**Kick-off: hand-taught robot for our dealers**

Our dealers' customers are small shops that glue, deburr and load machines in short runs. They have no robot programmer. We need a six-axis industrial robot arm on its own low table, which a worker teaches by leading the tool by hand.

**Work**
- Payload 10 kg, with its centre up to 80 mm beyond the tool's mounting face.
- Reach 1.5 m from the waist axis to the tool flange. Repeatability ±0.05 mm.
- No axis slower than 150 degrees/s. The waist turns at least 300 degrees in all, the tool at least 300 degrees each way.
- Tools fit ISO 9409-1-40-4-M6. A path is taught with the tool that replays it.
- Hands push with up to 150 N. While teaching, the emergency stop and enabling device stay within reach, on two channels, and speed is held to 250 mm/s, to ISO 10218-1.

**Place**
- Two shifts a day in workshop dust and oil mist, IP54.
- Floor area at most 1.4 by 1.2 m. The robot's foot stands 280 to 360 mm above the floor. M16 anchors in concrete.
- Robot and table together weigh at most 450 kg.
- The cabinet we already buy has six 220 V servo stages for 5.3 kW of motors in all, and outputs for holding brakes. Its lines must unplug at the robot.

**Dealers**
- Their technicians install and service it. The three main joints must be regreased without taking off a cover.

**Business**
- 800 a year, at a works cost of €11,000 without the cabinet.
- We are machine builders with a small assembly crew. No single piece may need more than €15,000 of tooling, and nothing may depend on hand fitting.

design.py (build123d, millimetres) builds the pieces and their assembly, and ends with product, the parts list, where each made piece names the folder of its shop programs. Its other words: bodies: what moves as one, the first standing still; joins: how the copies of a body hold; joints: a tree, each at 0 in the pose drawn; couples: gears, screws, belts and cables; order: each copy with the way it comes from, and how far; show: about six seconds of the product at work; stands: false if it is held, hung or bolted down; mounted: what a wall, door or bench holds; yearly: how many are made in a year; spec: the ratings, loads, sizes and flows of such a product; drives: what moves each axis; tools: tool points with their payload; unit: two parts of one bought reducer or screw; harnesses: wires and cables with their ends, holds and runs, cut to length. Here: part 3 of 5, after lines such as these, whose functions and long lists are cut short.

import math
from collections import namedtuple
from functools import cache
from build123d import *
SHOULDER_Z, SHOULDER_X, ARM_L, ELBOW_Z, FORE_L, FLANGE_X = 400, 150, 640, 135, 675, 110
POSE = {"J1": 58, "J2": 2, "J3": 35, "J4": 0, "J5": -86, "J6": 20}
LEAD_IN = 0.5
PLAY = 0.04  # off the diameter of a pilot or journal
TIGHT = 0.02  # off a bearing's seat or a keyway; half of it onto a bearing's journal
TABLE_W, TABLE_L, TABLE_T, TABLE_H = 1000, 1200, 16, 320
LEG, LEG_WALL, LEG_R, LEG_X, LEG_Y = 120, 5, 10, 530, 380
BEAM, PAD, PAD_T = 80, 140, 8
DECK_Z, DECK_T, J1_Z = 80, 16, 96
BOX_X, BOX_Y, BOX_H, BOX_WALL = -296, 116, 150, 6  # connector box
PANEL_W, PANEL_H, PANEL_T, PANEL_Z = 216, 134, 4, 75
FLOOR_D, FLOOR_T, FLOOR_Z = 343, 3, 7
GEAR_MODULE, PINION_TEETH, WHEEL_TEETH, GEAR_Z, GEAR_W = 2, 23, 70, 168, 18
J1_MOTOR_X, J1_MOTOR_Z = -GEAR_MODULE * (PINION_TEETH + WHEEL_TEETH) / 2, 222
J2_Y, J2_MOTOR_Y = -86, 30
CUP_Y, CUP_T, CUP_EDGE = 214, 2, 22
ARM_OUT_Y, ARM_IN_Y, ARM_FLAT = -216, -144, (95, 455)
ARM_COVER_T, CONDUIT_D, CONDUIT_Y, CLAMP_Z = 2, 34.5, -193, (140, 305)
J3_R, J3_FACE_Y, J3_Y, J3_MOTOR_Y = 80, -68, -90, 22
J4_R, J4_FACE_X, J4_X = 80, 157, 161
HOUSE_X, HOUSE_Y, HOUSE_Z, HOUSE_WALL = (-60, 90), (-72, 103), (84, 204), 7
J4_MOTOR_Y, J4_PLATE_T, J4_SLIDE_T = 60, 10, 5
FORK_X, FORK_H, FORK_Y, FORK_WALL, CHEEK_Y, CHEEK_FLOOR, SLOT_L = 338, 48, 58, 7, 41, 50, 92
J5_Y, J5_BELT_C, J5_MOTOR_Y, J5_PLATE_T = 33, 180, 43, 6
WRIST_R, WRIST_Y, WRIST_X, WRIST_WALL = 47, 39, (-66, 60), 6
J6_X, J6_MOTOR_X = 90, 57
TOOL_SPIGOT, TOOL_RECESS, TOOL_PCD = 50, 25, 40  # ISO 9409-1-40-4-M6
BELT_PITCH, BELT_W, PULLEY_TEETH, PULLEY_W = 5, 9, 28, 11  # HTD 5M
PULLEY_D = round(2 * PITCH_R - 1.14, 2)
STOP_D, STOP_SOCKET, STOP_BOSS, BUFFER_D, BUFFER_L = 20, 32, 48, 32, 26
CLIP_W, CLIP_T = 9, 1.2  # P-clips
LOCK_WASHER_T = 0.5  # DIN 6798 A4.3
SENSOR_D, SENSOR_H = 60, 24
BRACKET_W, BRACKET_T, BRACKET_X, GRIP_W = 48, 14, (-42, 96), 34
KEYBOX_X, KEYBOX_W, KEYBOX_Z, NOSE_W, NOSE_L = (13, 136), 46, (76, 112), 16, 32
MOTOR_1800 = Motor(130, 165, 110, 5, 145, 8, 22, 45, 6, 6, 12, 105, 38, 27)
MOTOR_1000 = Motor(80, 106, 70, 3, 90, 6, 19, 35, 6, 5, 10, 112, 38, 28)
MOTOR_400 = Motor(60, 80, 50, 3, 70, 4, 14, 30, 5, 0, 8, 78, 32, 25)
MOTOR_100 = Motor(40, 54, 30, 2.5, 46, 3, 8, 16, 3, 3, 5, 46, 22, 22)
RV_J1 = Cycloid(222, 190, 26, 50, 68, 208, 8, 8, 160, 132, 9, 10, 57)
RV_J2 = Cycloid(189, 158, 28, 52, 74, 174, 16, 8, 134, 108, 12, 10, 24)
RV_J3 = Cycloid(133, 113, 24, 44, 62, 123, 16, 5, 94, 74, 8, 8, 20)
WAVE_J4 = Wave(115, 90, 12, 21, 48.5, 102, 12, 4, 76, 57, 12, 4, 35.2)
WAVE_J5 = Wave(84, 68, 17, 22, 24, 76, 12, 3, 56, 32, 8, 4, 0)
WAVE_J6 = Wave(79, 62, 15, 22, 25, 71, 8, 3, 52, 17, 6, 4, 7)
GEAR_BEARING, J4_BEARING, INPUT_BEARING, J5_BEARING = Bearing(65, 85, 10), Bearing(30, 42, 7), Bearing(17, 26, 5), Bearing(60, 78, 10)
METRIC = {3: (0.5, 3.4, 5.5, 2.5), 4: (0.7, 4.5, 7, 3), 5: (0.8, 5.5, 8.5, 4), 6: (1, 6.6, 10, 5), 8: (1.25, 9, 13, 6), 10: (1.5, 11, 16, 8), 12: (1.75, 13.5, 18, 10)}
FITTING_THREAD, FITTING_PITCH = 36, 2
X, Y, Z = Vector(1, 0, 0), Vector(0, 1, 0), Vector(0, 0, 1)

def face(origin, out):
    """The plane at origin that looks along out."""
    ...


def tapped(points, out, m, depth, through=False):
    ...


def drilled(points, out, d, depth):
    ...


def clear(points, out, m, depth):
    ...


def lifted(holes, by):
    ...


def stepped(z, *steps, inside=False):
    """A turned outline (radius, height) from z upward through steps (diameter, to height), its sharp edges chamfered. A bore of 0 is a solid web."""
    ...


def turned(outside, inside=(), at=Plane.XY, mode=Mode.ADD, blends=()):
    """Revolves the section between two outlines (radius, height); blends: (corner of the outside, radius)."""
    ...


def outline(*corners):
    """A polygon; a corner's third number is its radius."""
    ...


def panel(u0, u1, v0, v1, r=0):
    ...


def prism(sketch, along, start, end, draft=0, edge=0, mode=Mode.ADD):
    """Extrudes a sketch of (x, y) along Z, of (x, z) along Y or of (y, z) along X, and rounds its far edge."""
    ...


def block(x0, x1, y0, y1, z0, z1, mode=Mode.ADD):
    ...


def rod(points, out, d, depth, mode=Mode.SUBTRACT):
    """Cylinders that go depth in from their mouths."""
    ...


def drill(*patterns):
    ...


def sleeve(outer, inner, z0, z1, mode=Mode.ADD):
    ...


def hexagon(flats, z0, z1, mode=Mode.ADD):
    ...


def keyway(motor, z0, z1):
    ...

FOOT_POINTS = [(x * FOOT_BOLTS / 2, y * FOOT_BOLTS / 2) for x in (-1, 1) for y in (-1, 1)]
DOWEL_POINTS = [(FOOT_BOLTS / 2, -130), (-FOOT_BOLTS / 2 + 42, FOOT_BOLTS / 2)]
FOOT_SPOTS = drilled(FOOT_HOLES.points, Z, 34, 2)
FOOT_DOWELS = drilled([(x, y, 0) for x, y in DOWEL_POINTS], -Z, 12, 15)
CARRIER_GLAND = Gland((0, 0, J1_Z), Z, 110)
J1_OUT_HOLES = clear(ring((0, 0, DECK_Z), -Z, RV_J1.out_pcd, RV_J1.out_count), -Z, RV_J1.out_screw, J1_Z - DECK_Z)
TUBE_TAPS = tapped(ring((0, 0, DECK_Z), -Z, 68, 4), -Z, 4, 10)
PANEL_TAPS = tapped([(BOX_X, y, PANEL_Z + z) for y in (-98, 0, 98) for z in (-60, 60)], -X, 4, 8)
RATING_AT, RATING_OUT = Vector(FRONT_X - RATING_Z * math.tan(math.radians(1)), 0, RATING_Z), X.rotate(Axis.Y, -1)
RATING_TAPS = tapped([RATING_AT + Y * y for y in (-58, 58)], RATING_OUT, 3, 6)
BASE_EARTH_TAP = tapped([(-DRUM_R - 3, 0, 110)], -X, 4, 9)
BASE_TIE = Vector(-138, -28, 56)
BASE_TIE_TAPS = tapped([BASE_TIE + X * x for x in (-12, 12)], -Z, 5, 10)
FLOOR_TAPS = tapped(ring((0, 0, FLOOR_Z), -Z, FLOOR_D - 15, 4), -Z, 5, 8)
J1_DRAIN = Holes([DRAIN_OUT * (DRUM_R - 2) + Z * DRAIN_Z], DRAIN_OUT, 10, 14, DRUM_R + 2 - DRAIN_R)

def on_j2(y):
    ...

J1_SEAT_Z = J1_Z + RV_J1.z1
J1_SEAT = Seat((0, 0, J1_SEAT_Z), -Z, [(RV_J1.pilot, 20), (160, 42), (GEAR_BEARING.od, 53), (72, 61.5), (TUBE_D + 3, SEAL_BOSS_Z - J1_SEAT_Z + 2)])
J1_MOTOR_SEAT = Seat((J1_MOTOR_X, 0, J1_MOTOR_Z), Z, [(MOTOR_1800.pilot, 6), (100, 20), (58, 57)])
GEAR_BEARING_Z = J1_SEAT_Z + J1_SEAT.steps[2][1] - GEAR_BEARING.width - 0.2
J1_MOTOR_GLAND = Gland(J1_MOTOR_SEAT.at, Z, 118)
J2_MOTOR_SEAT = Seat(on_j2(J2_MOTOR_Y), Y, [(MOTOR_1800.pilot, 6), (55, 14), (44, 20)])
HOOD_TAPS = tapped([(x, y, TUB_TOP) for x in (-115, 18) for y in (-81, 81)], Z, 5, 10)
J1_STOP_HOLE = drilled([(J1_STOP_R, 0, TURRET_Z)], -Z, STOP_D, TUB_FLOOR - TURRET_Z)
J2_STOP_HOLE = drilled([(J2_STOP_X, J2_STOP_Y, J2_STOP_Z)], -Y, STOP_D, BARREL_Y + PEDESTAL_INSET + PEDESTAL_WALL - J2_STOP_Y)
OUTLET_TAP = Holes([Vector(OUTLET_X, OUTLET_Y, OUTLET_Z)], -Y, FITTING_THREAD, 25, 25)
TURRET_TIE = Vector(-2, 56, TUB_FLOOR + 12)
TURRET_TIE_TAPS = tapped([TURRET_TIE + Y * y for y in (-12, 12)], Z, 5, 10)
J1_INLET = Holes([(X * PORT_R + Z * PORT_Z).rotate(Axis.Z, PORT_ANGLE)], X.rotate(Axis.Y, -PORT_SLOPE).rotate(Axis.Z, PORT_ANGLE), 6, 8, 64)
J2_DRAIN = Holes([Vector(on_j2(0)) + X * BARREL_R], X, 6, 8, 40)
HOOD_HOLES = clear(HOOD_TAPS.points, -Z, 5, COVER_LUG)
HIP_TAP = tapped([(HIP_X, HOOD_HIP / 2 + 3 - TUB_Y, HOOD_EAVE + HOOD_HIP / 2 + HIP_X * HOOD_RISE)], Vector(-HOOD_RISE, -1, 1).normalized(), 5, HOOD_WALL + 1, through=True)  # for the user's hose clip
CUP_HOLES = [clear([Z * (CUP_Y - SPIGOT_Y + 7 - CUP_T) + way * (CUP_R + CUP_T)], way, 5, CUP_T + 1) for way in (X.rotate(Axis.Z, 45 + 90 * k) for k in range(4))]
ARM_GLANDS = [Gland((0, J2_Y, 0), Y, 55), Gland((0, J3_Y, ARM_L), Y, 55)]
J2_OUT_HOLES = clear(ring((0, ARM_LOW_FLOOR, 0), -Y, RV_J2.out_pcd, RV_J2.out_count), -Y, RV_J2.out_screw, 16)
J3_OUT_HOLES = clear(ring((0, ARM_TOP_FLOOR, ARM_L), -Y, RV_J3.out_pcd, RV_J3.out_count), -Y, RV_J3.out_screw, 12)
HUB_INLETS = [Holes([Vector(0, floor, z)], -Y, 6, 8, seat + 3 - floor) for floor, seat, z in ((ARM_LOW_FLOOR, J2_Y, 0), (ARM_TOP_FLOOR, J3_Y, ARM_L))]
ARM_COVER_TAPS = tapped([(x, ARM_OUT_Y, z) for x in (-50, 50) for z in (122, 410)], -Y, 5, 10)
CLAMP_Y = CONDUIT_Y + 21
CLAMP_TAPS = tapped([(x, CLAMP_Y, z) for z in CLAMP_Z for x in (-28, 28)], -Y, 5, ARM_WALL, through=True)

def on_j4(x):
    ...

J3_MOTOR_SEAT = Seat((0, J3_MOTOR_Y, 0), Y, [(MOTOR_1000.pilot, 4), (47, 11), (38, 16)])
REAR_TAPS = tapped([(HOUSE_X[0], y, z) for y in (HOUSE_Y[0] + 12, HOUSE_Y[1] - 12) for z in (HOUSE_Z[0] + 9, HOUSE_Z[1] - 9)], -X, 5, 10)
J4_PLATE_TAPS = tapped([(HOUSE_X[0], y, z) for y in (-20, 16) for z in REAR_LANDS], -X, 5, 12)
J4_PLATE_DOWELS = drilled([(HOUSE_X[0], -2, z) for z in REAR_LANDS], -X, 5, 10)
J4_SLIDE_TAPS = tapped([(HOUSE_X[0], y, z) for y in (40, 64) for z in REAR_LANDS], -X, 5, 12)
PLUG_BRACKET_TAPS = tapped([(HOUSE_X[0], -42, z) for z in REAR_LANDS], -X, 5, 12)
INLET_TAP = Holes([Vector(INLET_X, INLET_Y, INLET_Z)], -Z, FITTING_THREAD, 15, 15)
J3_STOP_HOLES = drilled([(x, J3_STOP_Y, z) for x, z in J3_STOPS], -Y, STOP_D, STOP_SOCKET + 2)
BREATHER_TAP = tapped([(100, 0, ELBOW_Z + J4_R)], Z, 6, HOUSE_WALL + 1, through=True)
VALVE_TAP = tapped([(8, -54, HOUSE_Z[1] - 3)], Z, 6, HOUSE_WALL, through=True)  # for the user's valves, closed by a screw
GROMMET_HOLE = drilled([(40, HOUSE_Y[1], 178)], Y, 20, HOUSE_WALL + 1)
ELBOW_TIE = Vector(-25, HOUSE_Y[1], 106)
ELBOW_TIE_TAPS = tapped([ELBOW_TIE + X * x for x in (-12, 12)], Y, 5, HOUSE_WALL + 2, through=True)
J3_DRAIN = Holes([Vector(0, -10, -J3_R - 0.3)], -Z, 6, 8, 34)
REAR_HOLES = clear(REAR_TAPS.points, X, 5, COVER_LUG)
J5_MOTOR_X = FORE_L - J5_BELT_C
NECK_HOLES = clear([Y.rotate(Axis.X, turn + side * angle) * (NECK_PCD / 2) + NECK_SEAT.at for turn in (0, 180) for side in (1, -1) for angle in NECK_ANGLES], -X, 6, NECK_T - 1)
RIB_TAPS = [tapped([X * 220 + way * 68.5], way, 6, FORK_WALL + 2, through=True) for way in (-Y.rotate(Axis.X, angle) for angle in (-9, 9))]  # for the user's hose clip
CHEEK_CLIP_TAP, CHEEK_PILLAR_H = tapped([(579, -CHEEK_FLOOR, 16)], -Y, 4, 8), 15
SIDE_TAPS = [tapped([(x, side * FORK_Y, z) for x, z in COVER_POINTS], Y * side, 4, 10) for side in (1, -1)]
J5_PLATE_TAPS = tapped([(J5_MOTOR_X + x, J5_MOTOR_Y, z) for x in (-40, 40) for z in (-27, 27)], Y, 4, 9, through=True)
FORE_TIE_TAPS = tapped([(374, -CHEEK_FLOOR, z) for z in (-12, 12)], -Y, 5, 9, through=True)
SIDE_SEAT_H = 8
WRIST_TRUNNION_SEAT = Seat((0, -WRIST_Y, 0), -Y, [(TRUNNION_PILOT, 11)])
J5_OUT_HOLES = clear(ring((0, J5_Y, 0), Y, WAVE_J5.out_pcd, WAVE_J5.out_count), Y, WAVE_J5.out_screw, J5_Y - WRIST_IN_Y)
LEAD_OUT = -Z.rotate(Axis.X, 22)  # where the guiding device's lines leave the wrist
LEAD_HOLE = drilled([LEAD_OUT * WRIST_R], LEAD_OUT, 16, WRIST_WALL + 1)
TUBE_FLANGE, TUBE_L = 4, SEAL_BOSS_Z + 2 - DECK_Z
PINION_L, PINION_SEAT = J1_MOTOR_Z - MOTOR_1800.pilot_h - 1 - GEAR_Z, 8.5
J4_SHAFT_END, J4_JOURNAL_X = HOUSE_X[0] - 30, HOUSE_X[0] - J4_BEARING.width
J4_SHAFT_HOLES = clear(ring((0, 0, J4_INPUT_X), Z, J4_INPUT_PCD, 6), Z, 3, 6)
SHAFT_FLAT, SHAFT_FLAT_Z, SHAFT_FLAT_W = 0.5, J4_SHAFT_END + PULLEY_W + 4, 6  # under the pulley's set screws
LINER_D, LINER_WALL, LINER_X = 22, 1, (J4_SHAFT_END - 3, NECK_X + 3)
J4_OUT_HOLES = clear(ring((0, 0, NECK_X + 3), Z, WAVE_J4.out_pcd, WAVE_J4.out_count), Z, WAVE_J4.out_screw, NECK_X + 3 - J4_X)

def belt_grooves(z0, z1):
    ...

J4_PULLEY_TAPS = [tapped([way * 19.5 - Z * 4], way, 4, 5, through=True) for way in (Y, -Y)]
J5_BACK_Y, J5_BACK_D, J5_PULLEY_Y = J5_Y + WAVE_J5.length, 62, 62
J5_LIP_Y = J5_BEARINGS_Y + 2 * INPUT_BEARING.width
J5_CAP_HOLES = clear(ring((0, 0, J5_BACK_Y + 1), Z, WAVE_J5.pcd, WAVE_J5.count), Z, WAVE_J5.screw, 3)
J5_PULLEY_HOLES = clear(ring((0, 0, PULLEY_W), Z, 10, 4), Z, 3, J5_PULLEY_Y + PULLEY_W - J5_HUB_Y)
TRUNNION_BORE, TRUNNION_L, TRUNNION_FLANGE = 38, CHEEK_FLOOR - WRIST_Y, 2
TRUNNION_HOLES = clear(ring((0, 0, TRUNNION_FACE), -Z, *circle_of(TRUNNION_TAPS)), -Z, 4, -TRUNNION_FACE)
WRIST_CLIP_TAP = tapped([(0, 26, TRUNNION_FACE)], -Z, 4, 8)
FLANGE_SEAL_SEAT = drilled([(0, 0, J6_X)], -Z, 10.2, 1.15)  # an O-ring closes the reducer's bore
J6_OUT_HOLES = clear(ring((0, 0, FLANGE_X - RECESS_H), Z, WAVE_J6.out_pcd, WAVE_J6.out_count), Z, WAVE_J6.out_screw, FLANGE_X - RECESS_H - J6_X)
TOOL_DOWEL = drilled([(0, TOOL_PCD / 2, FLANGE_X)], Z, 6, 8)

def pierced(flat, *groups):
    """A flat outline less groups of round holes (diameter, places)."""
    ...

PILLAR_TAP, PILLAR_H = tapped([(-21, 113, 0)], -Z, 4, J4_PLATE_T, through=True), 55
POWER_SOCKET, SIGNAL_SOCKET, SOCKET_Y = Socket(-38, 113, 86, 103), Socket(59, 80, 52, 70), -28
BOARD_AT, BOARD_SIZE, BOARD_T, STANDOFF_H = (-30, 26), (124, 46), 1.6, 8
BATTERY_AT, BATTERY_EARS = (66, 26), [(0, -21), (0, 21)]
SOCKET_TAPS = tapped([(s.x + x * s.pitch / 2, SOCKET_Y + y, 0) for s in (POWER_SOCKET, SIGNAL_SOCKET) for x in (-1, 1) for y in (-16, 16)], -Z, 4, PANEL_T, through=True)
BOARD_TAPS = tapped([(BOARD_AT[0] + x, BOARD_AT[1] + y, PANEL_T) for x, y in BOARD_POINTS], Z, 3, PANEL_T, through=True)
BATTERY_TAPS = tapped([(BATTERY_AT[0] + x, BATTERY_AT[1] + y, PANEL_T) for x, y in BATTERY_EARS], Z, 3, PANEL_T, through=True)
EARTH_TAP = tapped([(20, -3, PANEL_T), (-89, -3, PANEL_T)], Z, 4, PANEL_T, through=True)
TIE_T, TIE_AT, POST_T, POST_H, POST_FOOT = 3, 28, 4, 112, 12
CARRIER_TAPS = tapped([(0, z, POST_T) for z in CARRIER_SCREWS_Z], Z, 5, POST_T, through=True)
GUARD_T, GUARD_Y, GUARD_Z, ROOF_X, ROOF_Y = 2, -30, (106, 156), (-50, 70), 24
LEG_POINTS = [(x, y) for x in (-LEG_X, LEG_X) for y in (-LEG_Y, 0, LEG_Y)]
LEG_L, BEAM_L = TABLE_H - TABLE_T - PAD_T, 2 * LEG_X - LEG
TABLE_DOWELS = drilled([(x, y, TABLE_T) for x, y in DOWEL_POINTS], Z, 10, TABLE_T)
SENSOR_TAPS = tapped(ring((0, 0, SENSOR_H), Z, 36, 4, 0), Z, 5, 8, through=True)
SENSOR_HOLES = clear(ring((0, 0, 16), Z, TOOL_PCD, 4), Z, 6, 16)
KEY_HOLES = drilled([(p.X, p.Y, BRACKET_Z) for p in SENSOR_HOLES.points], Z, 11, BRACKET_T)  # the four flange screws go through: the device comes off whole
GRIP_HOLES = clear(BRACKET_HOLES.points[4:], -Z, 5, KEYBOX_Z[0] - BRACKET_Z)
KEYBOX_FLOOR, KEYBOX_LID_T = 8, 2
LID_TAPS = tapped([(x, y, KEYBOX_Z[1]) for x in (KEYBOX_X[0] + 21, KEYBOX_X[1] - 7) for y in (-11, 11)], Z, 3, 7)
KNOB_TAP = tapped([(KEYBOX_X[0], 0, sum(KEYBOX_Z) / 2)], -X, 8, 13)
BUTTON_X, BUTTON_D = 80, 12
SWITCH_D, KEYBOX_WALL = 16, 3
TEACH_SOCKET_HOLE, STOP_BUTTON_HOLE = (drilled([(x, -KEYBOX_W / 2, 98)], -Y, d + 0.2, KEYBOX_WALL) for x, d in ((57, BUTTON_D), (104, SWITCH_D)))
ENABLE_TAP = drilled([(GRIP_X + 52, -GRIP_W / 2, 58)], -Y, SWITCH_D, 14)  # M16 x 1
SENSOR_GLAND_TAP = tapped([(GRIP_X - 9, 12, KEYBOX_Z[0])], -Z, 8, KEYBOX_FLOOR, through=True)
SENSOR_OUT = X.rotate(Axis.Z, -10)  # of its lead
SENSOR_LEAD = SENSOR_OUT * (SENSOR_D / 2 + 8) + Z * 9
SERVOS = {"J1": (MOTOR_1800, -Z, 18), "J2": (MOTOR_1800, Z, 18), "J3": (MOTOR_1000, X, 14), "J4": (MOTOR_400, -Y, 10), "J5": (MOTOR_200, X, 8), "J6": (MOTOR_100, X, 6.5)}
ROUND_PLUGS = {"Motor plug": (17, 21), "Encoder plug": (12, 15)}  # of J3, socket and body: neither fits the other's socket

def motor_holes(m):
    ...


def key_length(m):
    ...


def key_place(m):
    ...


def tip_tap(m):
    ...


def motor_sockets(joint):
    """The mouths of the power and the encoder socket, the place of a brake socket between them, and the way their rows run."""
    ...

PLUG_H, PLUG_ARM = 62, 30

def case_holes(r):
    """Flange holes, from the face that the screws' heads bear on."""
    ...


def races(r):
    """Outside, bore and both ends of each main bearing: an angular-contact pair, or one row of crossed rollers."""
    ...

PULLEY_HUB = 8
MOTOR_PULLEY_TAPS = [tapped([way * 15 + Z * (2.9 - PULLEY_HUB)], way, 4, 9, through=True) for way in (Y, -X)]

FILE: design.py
def make_motor_pulley():
    with BuildPart() as pulley:
        sleeve(PULLEY_D, 0, 0, PULLEY_W)
        belt_grooves(0, PULLEY_W)
        for z in (-1, PULLEY_W):
            sleeve(PULLEY_D + 5, 0, z, z + 1)
        sleeve(30, 0, -PULLEY_HUB, 0)
        sleeve(MOTOR_400.shaft, 0, -PULLEY_HUB, PULLEY_W + 1, Mode.SUBTRACT)
        keyway(MOTOR_400, -PULLEY_HUB, PULLEY_W + 1)
        drill(*MOTOR_PULLEY_TAPS)
    return pulley.part


def make_belt(centres):
    """Round two equal pulleys, at the origin and at x = centres."""
    land = PULLEY_D / 2
    places = [Pos((k + 0.5) * BELT_PITCH, side * land) * Rot(0, 0, side * 90) for k in range(centres // BELT_PITCH) for side in (-1, 1)]
    places += [Pos(centres * (k >= PULLEY_TEETH // 2), 0) * Rot(0, 0, 90 + (k + 0.5) * 360 / PULLEY_TEETH) * Pos(land, 0) for k in range(PULLEY_TEETH)]
    with BuildPart() as belt:
        with BuildSketch(Plane.XY.offset((PULLEY_W - BELT_W) / 2)):
            with Locations((centres / 2, 0)):
                SlotCenterToCenter(centres, PULLEY_D + 3.6)
                SlotCenterToCenter(centres, PULLEY_D, mode=Mode.SUBTRACT)
            with Locations(*[place * Pos(-0.25, 0) for place in places]):
                SlotOverall(3.6, 3.05)
        extrude(amount=BELT_W)
    return belt.part


def make_cap_screw(m, length):
    with BuildPart() as screw:
        turned([(m / 2 - 0.12 * m, -length), (m / 2, 0.12 * m - length), (m / 2, 0), (METRIC[m][2] / 2, 0), (METRIC[m][2] / 2, 0.9 * m), (METRIC[m][2] / 2 - 0.1 * m, m)])
        hexagon(METRIC[m][3], 0.45 * m, m, Mode.SUBTRACT)
    return screw.part


def make_button_screw(m, length):
    with BuildPart() as screw:
        turned([(m / 2 - 0.12 * m, -length), (m / 2, 0.12 * m - length), (m / 2, 0), (0.95 * m, 0), (0.95 * m, 0.08 * m), (0.8 * m, 0.3 * m), (0.42 * m, 0.55 * m)])
        hexagon({3: 2, 4: 2.5, 5: 3, 6: 4}[m], 0.2 * m, m, Mode.SUBTRACT)
    return screw.part


def make_set_screw(m, length):
    with BuildPart() as screw:
        turned(stepped(-length, (m, 0)))
        hexagon(m / 2, -0.4 * m, 0, Mode.SUBTRACT)
    return screw.part


def make_foot_bolt():
    with BuildPart() as bolt:
        turned(stepped(-100, (16, 1)))
        hexagon(24, 0, 10)
    return bolt.part


def make_nut(m, flats, height):
    with BuildPart() as nut:
        hexagon(flats, 0, height)
        sleeve(m, 0, 0, height, Mode.SUBTRACT)
    return nut.part


def make_washer(inner, outer, thickness):
    with BuildPart() as washer:
        sleeve(outer, inner, 0, thickness)
    return washer.part


def make_dowel(d, length):
    with BuildPart() as dowel:
        turned(stepped(0, (d, length)))
    return dowel.part


def make_locating_pin(diamond):
    """A press shank, and a shouldered head that slips into a blind hole of the base; the diamond head leaves the holes' pitch free along x."""
    with BuildPart() as pin:
        d, shank = FOOT_DOWELS.d, TABLE_DOWELS.d + TIGHT
        turned([(shank / 2 - LEAD_IN, -15), (shank / 2, LEAD_IN - 15), (shank / 2, 0), ((d - PLAY) / 2, 0), ((d - PLAY) / 2, 9), (d / 2 - 2, 14)])
        if diamond:
            for side in (1, -1):
                prism(outline((side * 1.5, -d / 2), (side * d, -d / 2), (side * d, d / 2), (side * 1.5, d / 2), (side * 4.5, 0)), Z, 0, 15, mode=Mode.SUBTRACT)
    return pin.part


def make_stop_buffer():
    with BuildPart() as buffer:
        turned([(BUFFER_D / 2, 0), (BUFFER_D / 2, BUFFER_L)], [(STOP_D / 2, 0), (STOP_D / 2, BUFFER_L)], blends=[(1, 2)])
    return buffer.part


def clip_eye(d):
    """From a P-clip's screw hole to the middle of its bundle, which runs along y."""
    return Vector(d / 2 + 5.5, 0, d / 2 + CLIP_T)


def make_clip(d):
    eye = clip_eye(d) + Y * (CLIP_W / 2)
    with BuildPart() as clip:
        block(-4.5, eye.X, -CLIP_W / 2, CLIP_W / 2, 0, 2 * CLIP_T)
        rod([eye], Y, d + 2 * CLIP_T, CLIP_W, Mode.ADD)
        rod([eye], Y, d, CLIP_W)
        drill(clear([(0, 0, 0)], -Z, 4, 2 * CLIP_T))
    return clip.part


FITTING_L, FITTING_BORE = 34, 29


def make_conduit_fitting():
    with BuildPart() as fitting:
        turned(stepped(-12, (FITTING_THREAD, 0), (42, 12), (46, FITTING_L)))
        hexagon(44, 0, 8)
        turned(stepped(-12, (FITTING_BORE, 8), (CONDUIT_D, FITTING_L), inside=True), mode=Mode.SUBTRACT)
    return fitting.part


def make_conduit_clamp():
    """On its feet on z = 0, the conduit along y."""
    high = CLAMP_Y - CONDUIT_Y
    with BuildPart() as clamp:
        block(-34, 34, -7, 7, 0, 4)
        block(-20, 20, -7, 7, 0, high)
        rod([(0, 7, high)], Y, 40, 14, Mode.ADD)
        rod([(0, 7, high)], Y, CONDUIT_D, 14)
        drill(clear([(x, 0, 4) for x in (-28, 28)], Z, 5, 4))
    return clamp.part


def make_grommet(hole, inner):
    with BuildPart() as grommet:
        turned(stepped(-HOUSE_WALL - 2, (hole.d + 3, -HOUSE_WALL), (hole.d, 0), (hole.d + 5, 3)), stepped(-HOUSE_WALL - 2, (inner, 3), inside=True))
    return grommet.part


def make_grease_nipple():
    with BuildPart() as nipple:  # DIN 71412 A M6
        turned([(2.4, -5.5), (3, -4.9), (3, 3), (2.4, 4.4), (2.4, 5.8), (3.25, 6.8), (3.25, 7.9), (1.6, 10.5)])
        hexagon(7, 0, 3)
        sleeve(2, 0, -5.5, 10.5, Mode.SUBTRACT)
    return nipple.part


def make_breather():
    with BuildPart() as breather:
        turned(stepped(-6, (6, 0), (8, 7), (11, 15)))
        hexagon(10, 0, 4)
        sleeve(3, 0, -6, 12, Mode.SUBTRACT)
        rod([(6, 0, 10)], X, 2, 12)
    return breather.part


# A clock spring takes the guiding device's lines over J6: a ribbon wound between a stator on the reducer's nose and a rotor on the flange. Heights are the wrist's x
SPRING_D, SPRING_BORE, SPRING_X = 86, WAVE_J6.pilot + 0.1, (J6_X - 11.5, J6_X + 6)
STATOR_TAPS, ROTOR_TAPS = ([tapped([side * (SPRING_D / 2) + Z * z], side, 3, 12.5, through=True) for side in (X, Y)] for z in (J6_X - 7, J6_X + 3))
SPRING_SOCKET = drilled([Vector(LEAD_OUT.Y, LEAD_OUT.Z) * (WRIST_R + 8) + Z * SPRING_X[0]], -Z, 9, 10)
SPRING_LEAD = X.rotate(Axis.Z, -35) * 38 + Z * (SPRING_X[1] + 5)


def make_spring_stator():
    with BuildPart() as stator:
        with BuildSketch(Plane.XY.offset(SPRING_X[0])):
            Circle(SPRING_D / 2)
            lug = Vector(SPRING_SOCKET.points[0].X, SPRING_SOCKET.points[0].Y)
            SlotCenterPoint(lug * 0.8, lug, 16)
        extrude(amount=J6_X - 0.1 - SPRING_X[0])
        sleeve(SPRING_BORE, 0, SPRING_X[0], J6_X, Mode.SUBTRACT)
        sleeve(SPRING_BORE + 4.1, 0, J6_X - 2.1, J6_X, Mode.SUBTRACT)
        drill(SPRING_SOCKET, *STATOR_TAPS)
    return stator.part


def make_spring_rotor():
    with BuildPart() as rotor:
        turned(stepped(J6_X - 2, (SPRING_BORE + 4, J6_X), (SPRING_D, SPRING_X[1])), stepped(J6_X - 2, (SPRING_BORE, SPRING_X[1]), inside=True))
        rod([SPRING_LEAD], Z, 8, 6, Mode.ADD)
        drill(*ROTOR_TAPS)
    return rotor.part


TEACH_SOCKET_H, TEACH_SOCKET_BORE, TEACH_PLUG_H = 12, 9, 12

def make_teach_plug():
    """An angled M12 plug; its cable leaves along x."""
    with BuildPart() as plug:
        turned(stepped(-8.5, (TEACH_SOCKET_BORE, 0), (15, TEACH_PLUG_H + 8)))
        turned([(6, 0), (6, PLUG_ARM - 10), (4, PLUG_ARM)], at=face((0, 0, TEACH_PLUG_H), X))
    return plug.part


def make_sensor_gland():
    with BuildPart() as gland:
        turned(stepped(-6, (SENSOR_GLAND_TAP.d, 0), (10, 11)))
        hexagon(11, 0, 3)
        sleeve(3.2, 0, -6, 11, Mode.SUBTRACT)
    return gland.part


def make_end_bush(outer, inner):
    """Its ribs grip in a tube, and its bell mouth covers the tube's edge."""
    r, wall = inner / 2, inner / 15
    with BuildPart() as bush:
        ribs = [corner for z in (2, 4.5, 7) for corner in ((r - 0.3, z), (r + 0.04, z), (r + 0.04, z + 0.8), (r - 0.3, z + 2))]
        turned([(r - wall, -1.5 * wall), (outer / 2, -1.5 * wall), (outer / 2, 0), (r - 0.3, 0), *ribs], [(r - wall, 9)], blends=[(0, 1.4 * wall)])
    return bush.part


def make_socket_housing(s):
    """Bulkhead housing with its locking lever, outside the plate (z below 0)."""
    with BuildPart() as housing:
        prism(panel(-s.flange / 2, s.flange / 2, -21.5, 21.5, 4), Z, -5, 0)
        prism(panel(-s.cutout / 2 - 3, s.cutout / 2 + 3, -21, 21, 4), Z, -28, -5)
        prism(panel(-s.cutout / 2 + 6, s.cutout / 2 - 6, 20, 27, 2), Z, -34, -14)
        prism(panel(-s.cutout / 2 + 1, s.cutout / 2 - 1, -17, 17), Z, -28, 0, mode=Mode.SUBTRACT)
        drill(clear([(x * s.pitch / 2, y, 0) for x in (-1, 1) for y in (-16, 16)], Z, 4, 5))
    return housing.part


MODULE_W = SIGNAL_SOCKET.cutout / 2 - 1  # the signal socket holds two modules: the encoders', and the guiding device's


def make_socket_insert(width, pitch, columns, rows):
    with BuildPart() as insert:
        prism(panel(-width / 2, width / 2, -17, 17, 2), Z, -24, 8)
        with Locations((0, 0, -24)):
            with GridLocations(pitch, pitch, columns, rows):
                Cylinder(pitch / 4, 16, mode=Mode.SUBTRACT)
    return insert.part


def make_standoff(m, flats, height, stud):
    with BuildPart() as standoff:
        hexagon(flats, 0, height)
        sleeve(m, 0, -stud, 0)
        sleeve(m, 0, height - 2 * m, height, Mode.SUBTRACT)
    return standoff.part


def make_battery():
    with BuildPart() as pack:
        prism(panel(-28, 28, -16, 16, 3), Z, 0, 17, edge=2)
        prism(pierced(panel(-6, 6, -25, 25, 3), (METRIC[3][1], BATTERY_EARS)), Z, 0, 3)
    return pack.part


def make_force_sensor():
    with BuildPart() as sensor:
        turned(stepped(-4, (TOOL_RECESS - PLAY, 0), (SENSOR_D, 17), (SENSOR_D - 4, 18), (SENSOR_D, SENSOR_H)))
        rod([SENSOR_LEAD], SENSOR_OUT, 8, 10, Mode.ADD)  # strain relief of its lead
        drill(SENSOR_HOLES, drilled(lifted(SENSOR_HOLES, 8), Z, KEY_HOLES.d, 8), SENSOR_TAPS, drilled([(TOOL_PCD / 2, 0, 0)], -Z, TOOL_DOWEL.d, 7))
    return sensor.part


def make_ball_knob():
    with BuildPart() as knob:  # DIN 319, with stud
        with Locations((0, 0, 13)):
            Sphere(16)
        block(-20, 20, -20, 20, -5, 0, Mode.SUBTRACT)
        sleeve(8, 0, -12, 0)
    return knob.part


def make_panel_part(proud, hollow=0):
    """A push button or socket in a panel whose outer face is z = 0."""
    with BuildPart() as part:
        turned(stepped(-14, (BUTTON_D, 0), (17, 2), (BUTTON_D, proud)))
        if hollow:
            sleeve(hollow, 0, 3, proud, Mode.SUBTRACT)
    return part.part


STOP_BUTTON_L = 20  # behind the wall's outer face


def make_stop_button():
    with BuildPart() as button:
        turned([*stepped(-STOP_BUTTON_L, (SWITCH_D, 0), (22, 4), (14, 11))[:-1], (15, 11), (15, 18), (6, 20.5)])
    return button.part


def make_enabling_switch():
    with BuildPart() as switch:
        turned([*stepped(-11, (SWITCH_D, 0), (20, 3)), (8, 3), (7.5, 9), (5, 11)])
    return switch.part


# ---------------------------------------------------------------- frames of the links

TURRET = Pos(0, 0, TABLE_H)
BASE = TURRET * Rot(0, 0, -POSE["J1"])
ARM = TURRET * Pos(on_j2(0)) * Rot(0, POSE["J2"], 0)
ELBOW = ARM * Pos(0, 0, ARM_L) * Rot(0, -POSE["J3"], 0)
FORE = ELBOW * Pos(0, 0, ELBOW_Z) * Rot(POSE["J4"], 0, 0)
WRIST = FORE * Pos(FORE_L, 0, 0) * Rot(0, -POSE["J5"], 0)
SPINDLE = WRIST * Rot(-POSE["J6"], 0, 0)
TOOL = SPINDLE * Plane((FLANGE_X, 0, 0), x_dir=Z, z_dir=X).location


def point(frame, *p):
    return [round(v, 3) for v in (frame * Pos(*p)).position]


def way(frame, *v):
    return [round(c, 6) for c in (frame * Pos(*v)).position - frame.position]


# ---------------------------------------------------------------- copies, in the order of assembly

PLACES, BODIES, JOINS = {}, {"base": []}, []


def at(frame, origin, out, x=None):
    return frame * (Plane(origin, x_dir=x, z_dir=out) if x else face(origin, out)).location


def copy(piece, body, *places):
    """Enters copies of a piece on a body, and gives their names."""
    known = PLACES.setdefault(piece, [])
    names = [f"{piece}-{len(known) + k + 1}" for k in range(len(places))]
    known += places
    BODIES.setdefault(body, []).extend(names)
    return names


def put(names, frame=None, side=Z, travel=150):
    return {"put": names, **({"from": way(frame, side), "travel": travel} if frame else {})}


def round_corner(names, frame, *moves):
    return {"put": names, "path": [way(frame, move) for move in moves]}


def group(name, steps, frame, side, travel=250):
    return [{"group": name, "steps": steps}, put(["@" + name], frame, side, travel)]


def screws(size, body, frame, holes, grip=0, kind="Screw", travel=0):
    """Screws whose heads bear grip above the mouths of the holes. All but the earth screws get medium threadlocker; those of the reducers are class 12.9."""
    names = copy(f"{kind} {size}", body, *[at(frame, p, holes.out) for p in lifted(holes, grip)])
    return put(names, frame, holes.out, travel or int(size.split("x")[1]) + 10)


def far_end(holes):
    return holes._replace(points=lifted(holes, -holes.depth), out=-holes.out)


def joined(names, other, how):
    JOINS.extend([name, other, how] for name in names)
    return names


def servo(joint, body):
    """A motor, with the key in its shaft."""
    m, place = SERVOS[joint][0], MOTORS[joint]
    parts = [name for part in ("stator", "brake", "encoder") for name in copy(f"{joint} motor {part}", body, place)] + copy(f"{joint} motor rotor", f"{joint} rotor", place)
    key = joined(copy(f"Key {m.key}x{key_length(m)}", f"{joint} rotor", place * key_place(m)), parts[-1], "press")
    return [put(parts), put(key, place, X, 20)]


def motor_screws(joint, body, length):
    m = SERVOS[joint][0]
    return screws(f"M{m.screw}x{length}", body, MOTORS[joint], motor_holes(m))


def reducer(joint, r, case_body, output_body):
    place = REDUCERS[joint]
    return (copy(f"{joint} reducer case", case_body, place) + copy(f"{joint} reducer output", output_body, OUTPUTS[joint])
            + copy(f"{joint} main bearing", case_body, *[place * Pos(0, 0, race[2]) for race in races(r)]))


def o_ring(joint, body):
    return {"put": copy(f"{joint} O ring", body, REDUCERS[joint]), "in_place": "opened"}  # endless: stretched over the pilot


def face_seal(body, frame, gland):
    return put(copy(f"O ring {gland.d}", body, at(frame, gland.at, gland.out)), frame, gland.out, 30)


def stops(body, link, frame, holes):
    """Each pin is pushed through its buffer, and then pressed into the link."""
    steps = []
    for p in holes.points:
        place = at(frame, p, holes.out)
        pin = joined(copy("Stop pin", body, place), link, "press")
        steps += group(f"stop {len(PLACES['Stop pin'])}", [put(pin), put(joined(copy("Stop buffer", body, place), pin[0], "press"), place, -Z, 70)], place, Z, 50)
    return steps


def bearing(name, outer_body, inner_body, place):
    return copy(f"{name} outer ring", outer_body, place) + copy(f"{name} inner ring", inner_body, place)


def pressed_on(rings, journal):
    """The inner ring is pressed on against its shoulder; the outer ring slides into an H7 seat."""
    joined(rings[1:], journal, "press")
    return rings


def input_bearing(y):
    """Its outer ring is pressed into the cap from the back; the inner one slides onto the shaft with retaining compound."""
    outer, inner = bearing("J5 input bearing", "forearm", "J5 input", BEND * Pos(0, 0, y))
    return put(joined([outer], "Bend cap-1", "press") + joined([inner], "J5 wave generator-1", "glue"), FORE, -Y, 30)


def clip(name):
    d, body, place = CLIPS[name]
    return [put(copy(f"Clip {d}", body, place), place, Z, 20), screws("M4x8", body, place, clear([(0, 0, 0)], Z, 4, 0), 2 * CLIP_T, "Button screw")]


def earth_screws(frame, taps, travel):
    """A toothed washer bites into a bare spot under each ring terminal."""
    return [put(copy("Earth lock washer", "base", *[at(frame, p, taps.out) for p in taps.points]), frame, taps.out, travel),
            screws("M4x8", "base", frame, taps, LOCK_WASHER_T + 0.8, "Button screw", travel)]


def grease_plug(body, frame, port):
    """Set in with thread sealant."""
    return screws(f"M{port.d}x{port.d}", body, frame, port, -0.5, "Grease plug")


def motor_pulley(joint):
    seat = MOTORS[joint] * Pos(0, 0, MOTOR_400.shaft_l - PULLEY_W)
    return [put(copy("Motor pulley", f"{joint} rotor", seat), seat, Z, 40), *[screws("M4x8", f"{joint} rotor", seat, tap, 0, "Set screw") for tap in MOTOR_PULLEY_TAPS]]


ROLL, TWIST, TWIST_FIXED = at(FORE, (0, 0, 0), X), at(SPINDLE, (0, 0, 0), X), at(WRIST, (0, 0, 0), X)
ROLL_FIXED = at(ELBOW, on_j4(0), X)
REDUCERS = {"J1": TURRET * Pos(0, 0, J1_Z), "J2": at(TURRET, on_j2(J2_Y), Y), "J3": at(ELBOW, (0, J3_Y, 0), Y),
            "J4": at(ELBOW, on_j4(J4_X), -X), "J5": at(FORE, (FORE_L, J5_Y, 0), Y), "J6": at(WRIST, (J6_X, 0, 0), -X)}
OUTPUTS = {"J1": BASE * Pos(0, 0, J1_Z), "J2": at(ARM, (0, J2_Y, 0), Y), "J3": at(ARM, (0, J3_Y, ARM_L), Y),
           "J4": at(FORE, (J4_X, 0, 0), -X), "J5": at(WRIST, (0, J5_Y, 0), Y), "J6": at(SPINDLE, (J6_X, 0, 0), -X)}
MOTORS = {"J1": at(TURRET, J1_MOTOR_SEAT.at, -Z), "J2": at(TURRET, J2_MOTOR_SEAT.at, -Y, -Z), "J3": at(ELBOW, J3_MOTOR_SEAT.at, -Y),
          "J4": at(ELBOW, (HOUSE_X[0], J4_MOTOR_Y, ELBOW_Z), -X, Z), "J5": at(FORE, (J5_MOTOR_X, J5_MOTOR_Y, 0), Y, -X), "J6": at(WRIST, (J6_MOTOR_X, 0, 0), X, -Y)}
PANEL = at(BASE, (BOX_X - PANEL_T, 0, PANEL_Z), X)
BOARD = PANEL * Pos(*BOARD_AT, PANEL_T + STANDOFF_H)
J4_PLATE = at(ELBOW, (HOUSE_X[0] - J4_PLATE_T, 0, 0), X)
J4_WHEEL = at(ELBOW, on_j4(J4_SHAFT_END + PULLEY_W), -X)
BEND = at(FORE, (FORE_L, 0, 0), Y)
J5_WHEEL = at(FORE, (FORE_L, J5_PULLEY_Y, 0), Y, -X)
PIVOT = at(WRIST, WRIST_TRUNNION_SEAT.at, Y)
# P-clips: bore, link and place
CLIPS = {"rear": (10, "elbow", at(J4_PLATE, lifted(PILLAR_TAP, PILLAR_H)[0], -Z, Y.rotate(Axis.Z, 20))),
         "cheek": (7, "forearm", at(FORE, lifted(CHEEK_CLIP_TAP, CHEEK_PILLAR_H)[0], -Y, Z)), "wrist": (7, "wrist", at(PIVOT, WRIST_CLIP_TAP.points[0], -Z, Y))}
CARRIER = at(TURRET, (TURRET_TIE.X + POST_FOOT, 0, 0), X)
SPRING_ROTOR = TOOL * Pos(0, 0, -FLANGE_X)
MODULES_X = [SIGNAL_SOCKET.x + side * MODULE_W / 2 for side in (-1, 1)]
CUP = at(TURRET, on_j2(CUP_Y - CUP_T), -Y)
LID = TOOL * Pos(0, 0, KEYBOX_Z[1] + KEYBOX_LID_T)
ENABLE, STOP, TEACH = (at(TOOL, hole.points[0], -Y) for hole in (ENABLE_TAP, STOP_BUTTON_HOLE, TEACH_SOCKET_HOLE))
TEACH_PLUG = at(TEACH, (0, 0, TEACH_SOCKET_H), Z, -Y)
J2_GEAR_L, J3_GEAR_L = 72, 64

FEET = [BASE * Pos(x, y, -TABLE_H) * Rot(0, 0, 180 * (x < 0)) for x, y in LEG_POINTS]
TABLE_STEPS = [
    put(copy("Table top", "base", BASE * Pos(0, 0, -TABLE_T))),
    put(joined(copy("Table beam", "base", *[at(BASE, (-BEAM_L / 2, y, -TABLE_T - BEAM / 2), X) for y in (-LEG_Y, 0, LEG_Y)]), "Table top-1", "weld"), BASE, -Z, 30),  # MAG fillet welds
    put(joined([joined(copy("Table leg", "base", foot * Pos(0, 0, PAD_T)), f"Table beam-{k % 3 + 1}", "weld")[0] for k, foot in enumerate(FEET)], "Table top-1", "weld"), BASE, -Z, 120),
    put([joined(copy("Table foot", "base", foot), f"Table leg-{k}", "weld")[0] for k, foot in enumerate(FEET, 1)], BASE, -Z, 30),
    *[put(joined(copy(pin, "base", at(BASE, (*p, 0), Z, Vector(DOWEL_POINTS[1]) - Vector(DOWEL_POINTS[0]))), "Table top-1", "press"), BASE, Z, 40)
      for pin, p in zip(("Base dowel", "Diamond pin"), DOWEL_POINTS)],  # r6 in H7
]

# The robot is built and wired on an open fixture, and is bolted to its table last.
MOUNTING_STEPS = [
    *group("table", TABLE_STEPS, BASE, -Z, 60),
    put(copy("Foot bolt", "base", *[at(BASE, (x, y, -TABLE_T), -Z) for x, y in FOOT_POINTS]), BASE, -Z, 110),
    *[round_corner(copy(piece, "base", BASE * Pos(p)), BASE, Z * 80, Y * math.copysign(500, p.Y))
      for piece, z in (("Foot washer", 0), ("Foot nut", 3)) for p in lifted(FOOT_SPOTS, z - FOOT_SPOTS.depth)],
]

WAIST_STEPS = [
    put(copy("Turret", "turret", TURRET)),
    put(joined(copy("J1 lip seal", "turret", at(TURRET, (0, 0, J1_SEAT_Z + J1_SEAT.steps[3][1]), -Z)), "Turret-1", "press"), TURRET, -Z),
    *stops("turret", "Turret-1", TURRET, J1_STOP_HOLE),
    *stops("turret", "Turret-1", TURRET, J2_STOP_HOLE),
    *group("J1 reducer", [
        put(reducer("J1", RV_J1, "turret", "base") + copy("J1 centre gear", "J1 gear", REDUCERS["J1"])),
        put(pressed_on(bearing("J1 gear bearing", "turret", "J1 gear", TURRET * Pos(0, 0, GEAR_BEARING_Z)), "J1 centre gear-1"), TURRET, Z, 30),
        o_ring("J1", "turret")], TURRET, -Z),
    screws("M8x40", "turret", REDUCERS["J1"], case_holes(RV_J1)),
    *group("base", [put(copy("Base", "base", BASE)), face_seal("base", BASE, CARRIER_GLAND)], BASE, -Z, 150),
    screws("M10x30", "base", BASE, J1_OUT_HOLES),
    put(copy("Tube O ring", "base", at(BASE, (0, 0, DECK_Z), -Z)), BASE, -Z, 100),
    put(copy("Cable tube", "base", BASE * Pos(0, 0, DECK_Z)), BASE, -Z, 220),
    screws("M4x12", "base", BASE, TUBE_TAPS, TUBE_FLANGE),
    *[put(joined(copy("Tube bush", "base", at(BASE, (0, 0, DECK_Z + z), -out)), "Cable tube-1", "press"), BASE, out, 100) for z, out in ((-TUBE_FLANGE, -Z), (TUBE_L, Z))],
    put(copy("Tie plate", "base", at(BASE, BASE_TIE, -Z, Y)), BASE, -Z),
    screws("M5x10", "base", BASE, BASE_TIE_TAPS, TIE_T, "Button screw"),
    grease_plug("base", BASE, J1_DRAIN),
    *[grease_plug("turret", TURRET, port) for port in (J1_INLET, J2_DRAIN)],
    face_seal("turret", TURRET, J1_MOTOR_GLAND) | {"travel": 120},
    *group("J1 motor", [
        *servo("J1", "turret"),
        put(copy("Waist pinion", "J1 rotor", TURRET * Pos(J1_MOTOR_X, 0, GEAR_Z)), TURRET, -Z),
        put(copy("Pinion washer", "J1 rotor", at(TURRET, (J1_MOTOR_X, 0, GEAR_Z + PINION_SEAT), -Z)), TURRET, -Z),
        screws("M6x16", "J1 rotor", MOTORS["J1"], tip_tap(MOTOR_1800), 3)], TURRET, Z),
    motor_screws("J1", "turret", 25),
    round_corner(copy("Tie post", "turret", TURRET * Pos(TURRET_TIE)), TURRET, Z * 10, Y * -10, Z * 150),
    screws("M5x12", "turret", TURRET, TURRET_TIE_TAPS, POST_T),
    put(copy("Cable carrier", "turret", CARRIER), TURRET, -Z, 290),
    *[round_corner(copy("Button screw M5x8", "turret", CARRIER * Pos(p)), TURRET, X * 10, Z * 150) for p in lifted(CARRIER_TAPS, POST_T)],
    put(copy("Conduit fitting", "turret", at(TURRET, OUTLET_TAP.points[0], -Y)), TURRET, -Y, 30),
]

SHOULDER_STEPS = [
    *group("J2 reducer", [put(reducer("J2", RV_J2, "turret", "upper arm") + copy("J2 input gear", "J2 rotor", MOTORS["J2"])), o_ring("J2", "turret")], TURRET, -Y),
    screws("M8x40", "turret", REDUCERS["J2"], case_holes(RV_J2)),
    put(joined(copy("J2 lip seal", "turret", MOTORS["J2"] * Pos(0, 0, J2_MOTOR_SEAT.steps[0][1])), "Turret-1", "press"), TURRET, Y),
    *group("J2 motor", servo("J2", "turret"), TURRET, Y),
    motor_screws("J2", "turret", 25),
    screws("M6x40", "J2 rotor", MOTORS["J2"], tip_tap(MOTOR_1800), J2_GEAR_L - MOTOR_1800.shaft_l),  # sealant under its head
    *group("upper arm", [put(copy("Upper arm", "upper arm", ARM)), *[face_seal("upper arm", ARM, gland) for gland in ARM_GLANDS]], ARM, -Y, 150),
    screws("M10x30", "upper arm", ARM, J2_OUT_HOLES),
    put(copy("Grease nipple", "upper arm", *[at(ARM, port.points[0], -Y) for port in HUB_INLETS]), ARM, -Y, 20),
    put(copy("Conduit clamp", "upper arm", *[at(ARM, (0, CLAMP_Y, z), -Y) for z in CLAMP_Z]), ARM, -Y),
    screws("M5x12", "upper arm", ARM, CLAMP_TAPS, 4),
]

ELBOW_STEPS = [
    *group("elbow", [
        put(copy("Elbow housing", "elbow", ELBOW)),
        *group("J3 reducer", [put(reducer("J3", RV_J3, "elbow", "upper arm") + copy("J3 input gear", "J3 rotor", MOTORS["J3"])), o_ring("J3", "elbow")], ELBOW, -Y),
        screws("M5x35", "elbow", REDUCERS["J3"], case_holes(RV_J3)),
        put(joined(copy("J3 lip seal", "elbow", MOTORS["J3"] * Pos(0, 0, J3_MOTOR_SEAT.steps[0][1])), "Elbow housing-1", "press"), ELBOW, Y),
        *group("J3 motor", servo("J3", "elbow"), ELBOW, Y),
        motor_screws("J3", "elbow", 20),
        screws("M5x40", "J3 rotor", MOTORS["J3"], tip_tap(MOTOR_1000), J3_GEAR_L - MOTOR_1000.shaft_l),  # sealant under its head
        grease_plug("elbow", ELBOW, J3_DRAIN),
        put(copy("Breather", "elbow", at(ELBOW, BREATHER_TAP.points[0], Z)), ELBOW, Z, 20),
        screws("M6x8", "elbow", ELBOW, VALVE_TAP, 0, "Button screw"),
        round_corner(copy("Plug bracket", "elbow", ELBOW), ELBOW, Y * 30, X * -150),
        screws("M5x10", "elbow", ELBOW, PLUG_BRACKET_TAPS, GUARD_T, "Button screw"),
        *stops("elbow", "Elbow housing-1", ELBOW, J3_STOP_HOLES),
        put(copy("Conduit fitting", "elbow", at(ELBOW, INLET_TAP.points[0], -Z)), ELBOW, -Z, 30),
        put(copy("Tie plate", "elbow", at(ELBOW, ELBOW_TIE, Y, -Z)), ELBOW, Y, 30),
        screws("M5x10", "elbow", ELBOW, ELBOW_TIE_TAPS, TIE_T, "Button screw"),
        put(joined(copy("Grommet", "elbow", at(ELBOW, GROMMET_HOLE.points[0], Y)), "Elbow housing-1", "snap"), ELBOW, Y, 30)], ARM, Y),
    screws("M8x25", "upper arm", ARM, J3_OUT_HOLES),
    *[put(joined(copy(plug, "elbow", at(MOTORS["J3"], p, X, -Y)), "J3 motor brake-1", "press"), ELBOW, X, 30)
      for plug, p in zip(ROUND_PLUGS, motor_sockets("J3")[0])],  # they latch by their sleeves
    *group("J4 reducer", [
        put(reducer("J4", WAVE_J4, "elbow", "forearm") + copy("J4 wave generator", "J4 shaft", REDUCERS["J4"])),
        put(copy("Roll shaft", "J4 shaft", ROLL_FIXED), ELBOW, -X),
        screws("M3x10", "J4 shaft", ROLL_FIXED, far_end(J4_SHAFT_HOLES), travel=220),
        put(pressed_on(bearing("J4 bearing", "elbow", "J4 shaft", at(ELBOW, on_j4(HOUSE_X[0]), -X)), "Roll shaft-1"), ELBOW, -X, 40)],  # a mandrel through the reducer backs the shaft
        ELBOW, X, 280),
    screws("M4x16", "elbow", REDUCERS["J4"], case_holes(WAVE_J4)),
    put(joined(copy("Plate dowel", "elbow", *[at(ELBOW, p, -X) for p in lifted(J4_PLATE_DOWELS, -8)]), "Elbow housing-1", "press"), ELBOW, -X, 20),  # m6 in H7
    put(copy("Roll bearing plate", "elbow", J4_PLATE), ELBOW, -X, 50),
    screws("M5x20", "elbow", ELBOW, J4_PLATE_TAPS, J4_PLATE_T),
    *group("J4 drive", [
        *servo("J4", "elbow"),
        put(copy("Roll motor plate", "elbow", J4_PLATE * Pos(0, 0, J4_PLATE_T - J4_SLIDE_T)), ELBOW, -X, 50),
        motor_screws("J4", "elbow", 12),
        *motor_pulley("J4")], ELBOW, -X),
    put(copy("Slide washer", "elbow", *[at(ELBOW, p, -X) for p in lifted(J4_SLIDE_TAPS, J4_SLIDE_T)]), ELBOW, -X, 20),
    screws("M5x16", "elbow", ELBOW, J4_SLIDE_TAPS, J4_SLIDE_T + 1),  # clear of the belt: they lock the plate once it is levered off the bearing plate
    put(copy("Roll pulley", "J4 shaft", J4_WHEEL), ELBOW, -X, 40),
    *[screws("M4x5", "J4 shaft", J4_WHEEL, tap, 0.5 - SHAFT_FLAT, "Set screw") for tap in J4_PULLEY_TAPS],
    {"put": copy("J4 belt", "elbow", J4_WHEEL), "in_place": "wound"},  # endless: slipped over the flangeless pulley with the motor slid in
    *group("roll flange", [
        put(copy("Roll flange", "forearm", ROLL)),
        put(joined(copy("Cable liner", "forearm", ROLL), "Roll flange-1", "glue"), FORE, -X, 30),  # retaining compound, cured on a centring mandrel
        *[put(joined(copy("Liner bush", "forearm", at(FORE, (x, 0, 0), -out)), "Cable liner-1", "press"), FORE, out, 20) for x, out in zip(LINER_X, (-X, X))]], FORE, X, 300),
    screws("M4x25", "forearm", ROLL, J4_OUT_HOLES),
    put(copy("Clip pillar", "elbow", at(J4_PLATE, PILLAR_TAP.points[0], -Z)), ELBOW, -X, 20),
    *clip("rear"),
]

WRIST_STEPS = [
    put(copy("Forearm", "forearm", FORE), FORE, X, 30),
    screws("M6x30", "forearm", FORE, far_end(NECK_HOLES), travel=600),
    *[screws("M6x6", "forearm", FORE, tap, -1, "Set screw") for tap in RIB_TAPS],
    put(copy("Wrist body", "wrist", WRIST), FORE, X),
    put(reducer("J5", WAVE_J5, "forearm", "wrist") + copy("J5 wave generator", "J5 input", REDUCERS["J5"]), FORE, Y, 50),
    *group("bend cap", [
        put(copy("Bend cap", "forearm", BEND)),
        *[input_bearing(J5_LIP_Y - k * INPUT_BEARING.width) for k in (1, 2)],
        put(copy("Bearing retainer", "forearm", BEND * Pos(0, 0, J5_BACK_Y)), FORE, -Y, 20)], FORE, Y, 40),  # on flange sealant
    screws("M3x16", "forearm", BEND, J5_CAP_HOLES),
    screws("M4x16", "wrist", WRIST, far_end(J5_OUT_HOLES)),
    *group("trunnion", [
        put(copy("Trunnion", "wrist", PIVOT)),
        put(pressed_on(bearing("J5 bearing", "forearm", "wrist", PIVOT * Pos(0, 0, -TRUNNION_L)), "Trunnion-1"), FORE, Y, 30)], FORE, -Y, 50),
    screws("M4x20", "wrist", PIVOT, TRUNNION_HOLES),
    put(copy("Short pillar", "forearm", at(FORE, CHEEK_CLIP_TAP.points[0], -Y)), FORE, -Y, 20),
    *clip("cheek"),
    *clip("wrist"),
    *group("J5 drive", [*servo("J5", "forearm"), put(copy("Bend motor plate", "forearm", MOTORS["J5"]), FORE, Y, 50), motor_screws("J5", "forearm", 12), *motor_pulley("J5")], FORE, Y),
    screws("M4x12", "forearm", FORE, J5_PLATE_TAPS, J5_PLATE_T),
    put(copy("Bearing spacer", "J5 input", BEND * Pos(0, 0, J5_LIP_Y)), FORE, Y, 20),
    put(copy("Bend pulley", "J5 input", J5_WHEEL), FORE, Y, 30),
    screws("M3x10", "J5 input", J5_WHEEL, J5_PULLEY_HOLES),
    {"put": copy("J5 belt", "forearm", J5_WHEEL), "in_place": "wound"},  # endless: slipped over the flangeless pulley with the motor slid in
    put(copy("Tie plate", "forearm", at(FORE, (FORE_TIE_TAPS.points[0].X, -CHEEK_FLOOR, 0), -Y)), FORE, -Y, 30),
    screws("M5x10", "forearm", FORE, FORE_TIE_TAPS, TIE_T, "Button screw"),
    *group("J6 drive", [
        *servo("J6", "wrist"),
        put(copy("Twist motor plate", "wrist", TWIST_FIXED), WRIST, X, 40),
        motor_screws("J6", "wrist", 10),
        put(reducer("J6", WAVE_J6, "wrist", "flange") + copy("J6 wave generator", "J6 rotor", REDUCERS["J6"] * Rot(0, 0, 180)), WRIST, X, 40),
        screws("M3x10", "J6 rotor", MOTORS["J6"], tip_tap(MOTOR_100), J6_X - 13.2 - J6_MOTOR_X - MOTOR_100.shaft_l)], WRIST, X),
    screws("M3x20", "wrist", REDUCERS["J6"], case_holes(WAVE_J6)),
    *group("tool flange", [
        put(copy("Tool flange", "flange", TWIST)),
        put(joined(copy("Tool dowel", "flange", TOOL * Pos(TOOL_PCD / 2, 0, -6)), "Tool flange-1", "press"), TOOL, Z, 20),  # m6 in H7, with the flange's back on the anvil
        put(copy("Flange O ring", "flange", at(TWIST, FLANGE_SEAL_SEAT.points[0], -Z)), WRIST, -X, 20)], WRIST, X, 30),

    screws("M4x16", "flange", TWIST, J6_OUT_HOLES),
    put(joined(copy("Wrist grommet", "wrist", at(WRIST, LEAD_HOLE.points[0], LEAD_OUT)), "Wrist body-1", "snap"), WRIST, LEAD_OUT, 20),
    put(copy("Clock spring stator", "wrist", TWIST_FIXED) + copy("Clock spring rotor", "flange", SPRING_ROTOR), WRIST, X, 50),
    *[screws("M3x12", "wrist", TWIST_FIXED, tap, -PLAY / 2, "Set screw") for tap in STATOR_TAPS],
    *[screws("M3x12", "flange", SPRING_ROTOR, tap, 0, "Set screw") for tap in ROTOR_TAPS],
]

# The cast covers and the connector plate are bedded on flange sealant
COVER_STEPS = [
    *earth_screws(BASE, BASE_EARTH_TAP, 150),
    *group("connector plate", [
        put(copy("Connector plate", "base", PANEL)),
        *[put(copy(f"{name} socket housing", "base", PANEL * Pos(s.x, SOCKET_Y)) + copy(f"{name} socket insert", "base", *[PANEL * Pos(x, SOCKET_Y) for x in inserts]), PANEL, -Z, 30)
          for name, s, inserts in (("Power", POWER_SOCKET, [POWER_SOCKET.x]), ("Signal", SIGNAL_SOCKET, MODULES_X))],
        screws("M4x10", "base", PANEL, SOCKET_TAPS, 5),
        *earth_screws(PANEL, EARTH_TAP, 20),
        put(copy("Standoff", "base", *[PANEL * Pos(p) for p in BOARD_TAPS.points]), PANEL, Z, 20),
        put(copy("Encoder board", "base", BOARD), PANEL, Z, 20),
        screws("M3x6", "base", PANEL, BOARD_TAPS, STANDOFF_H + BOARD_T, "Button screw"),
        put(copy("Battery", "base", PANEL * Pos(*BATTERY_AT, PANEL_T)), PANEL, Z, 20),
        screws("M3x6", "base", PANEL, BATTERY_TAPS, 3, "Button screw")], BASE, -X, 80),
    screws("M4x10", "base", BASE, PANEL_TAPS, PANEL_T),
    put(copy("Glide plate", "base", at(BASE, (0, 0, FLOOR_Z), -Z)), BASE, -Z, 30),
    screws("M5x10", "base", BASE, FLOOR_TAPS, FLOOR_T, "Button screw"),
    put(copy("Rating plate", "base", at(BASE, RATING_AT, RATING_OUT)), BASE, X, 20),
    screws("M3x6", "base", BASE, RATING_TAPS, 1, "Button screw"),
    put(copy("Hood", "turret", TURRET), TURRET, Z),
    screws("M5x16", "turret", TURRET, HOOD_TAPS, HOOD_HOLES.depth, travel=250),
    screws("M5x8", "turret", TURRET, HIP_TAP, 0, "Button screw"),
    put(copy("Shoulder cover", "turret", CUP), TURRET, Y),
    *[screws("M5x8", "turret", CUP, hole, 0, "Button screw") for hole in CUP_HOLES],
    put(copy("Arm cover", "upper arm", at(ARM, (0, ARM_OUT_Y, 0), -Y)), ARM, -Y, 30),
    screws("M5x10", "upper arm", ARM, ARM_COVER_TAPS, ARM_COVER_T, "Button screw"),
    put(copy("Elbow cover", "elbow", ELBOW), ELBOW, -X, 100),
    screws("M5x16", "elbow", ELBOW, REAR_TAPS, REAR_HOLES.depth),
    put(copy("Side cover", "forearm", FORE), FORE, -Y, 40),
    put(copy("Side cover", "forearm", FORE * Rot(180, 0, 0)), FORE, Y, 40),
    *[screws("M4x16", "forearm", FORE, taps, SIDE_SEAT_H) for taps in SIDE_TAPS],
]

DEVICE_STEPS = [
    put(copy("Force sensor", "flange", TOOL)),
    put(copy("Handle bracket", "flange", TOOL), TOOL, Z, 30),
    screws("M5x20", "flange", TOOL, SENSOR_TAPS, BRACKET_T),
    put(copy("Grip", "flange", TOOL), TOOL, Z, 30),
    put(copy("Enabling switch", "flange", ENABLE), ENABLE, Z, 30),
    *group("button box", [
        put(copy("Button box", "flange", TOOL)),
        put(copy("Cable gland", "flange", at(TOOL, SENSOR_GLAND_TAP.points[0], -Z)), TOOL, -Z, 20)], TOOL, Z, 30),
    screws("M5x60", "flange", TOOL, GRIP_HOLES, BRACKET_T),
    put(copy("Ball knob", "flange", at(TOOL, KNOB_TAP.points[0], -X)), TOOL, -X, 30),
    put(copy("Stop button", "flange", STOP), STOP, Z, 30),
    round_corner(copy("Stop button nut", "flange", at(STOP, (0, 0, -KEYBOX_WALL), -Z)), TOOL, Y * STOP_BUTTON_L, Z * 40),
    put(copy("Teach socket", "flange", TEACH), TEACH, Z, 30),
    round_corner(copy("Panel nut", "flange", at(TEACH, (0, 0, -KEYBOX_WALL), -Z)), TOOL, Y * STOP_BUTTON_L, Z * 40),
    *group("button lid", [
        put(copy("Button lid", "flange", LID * Pos(0, 0, -KEYBOX_LID_T))),
        put(copy("Push button", "flange", LID * Pos(BUTTON_X, 0, 0)), TOOL, Z, 30),
        put(copy("Panel nut", "flange", at(LID, (BUTTON_X, 0, -KEYBOX_LID_T), -Z)), TOOL, -Z, 30)], TOOL, Z, 40),
    screws("M3x8", "flange", TOOL, LID_TAPS, KEYBOX_LID_T, "Button screw"),
]

# The guiding device is built and wired on the bench, and goes on with four screws and one plug.
HANDLE_STEPS = [
    *group("guiding device", DEVICE_STEPS, TOOL, Z, 30),
    *[round_corner(copy("Screw M6x25", "flange", TOOL * Pos(p)), TOOL, Z * 49, Y * math.copysign(100, p.Y)) for p in SENSOR_HOLES.points],
    put(joined(copy("Teach plug", "flange", TEACH_PLUG), "Teach socket-1", "press"), TEACH, Z, 20),  # it latches by its sleeve
]


# ---------------------------------------------------------------- wiring; only the conduit and the J3 leads show

# The drives, their 24 V and 5 V supplies and the two-channel stop circuit stand in the cabinet; a stop takes the torque off and drops the brakes.
# Rail         source                   load                                     reached by
# U, V, W      six servo stages, 220 V  J1-J6: 11, 11, 7, 2.6, 1.6 and 1 A       power socket, pins 1-36, torsion wire to each motor's power plug
# Brake        24 V, one output each    six spring brakes, 0.8 A at most         the same plugs, pins 5 and 6; on J1 and J2 a plug of its own
# PE           cabinet's earth bar      motor frames, base, connector plate      pin 4 of each motor plug, on J3 its earth contact; the power socket's leading earth contact to plate and base
# +5V, data    drive, 0.6 A             six encoders, RS-485                     signal socket, encoder board, one screened cable each
# VBAT         battery, 3.6 V           encoders' turn counters, 0.3 mA          encoder board, the same cables
# Stop, enable safety relay, 24 V       stop button, three-position switch       signal socket's second module, pins 1-8, two channels each, through the arm and the clock spring
# Teach 24 V   cabinet's I/O, 0.5 A     record button, force sensor              the same way, pins 9-15; with the device unplugged, both stop channels are open
# Each stage's current is limited to its axis's peak in RATINGS, J2's to 2.5 and J3's to 2.2 times the motor's rated current, for 3 s at most, and its rms current to that rating.
# Each stage and supply has its breaker or fuse in the cabinet. Each screen has a pin of its own, and is earthed through the board's standoffs, apart from 0 V.
# While it is guided by hand the tool moves at 250 mm/s at most, and J5 stays within 105 degrees, which leaves fingers room between grip and forearm.
ENCODER_LINES = {"+5V": "red", "GND": "black", "DP": "blue", "DN": "violet", "VBAT": "brown", "RETURN": "white", "SCREEN": "grey"}
PHASES = {"J1": (1.5, 11), "J2": (1.5, 11), "J3": (0.75, 7), "J4": (0.34, 2.6), "J5": (0.25, 1.6), "J6": (0.25, 1)}  # mm2, and the motor's rated amps
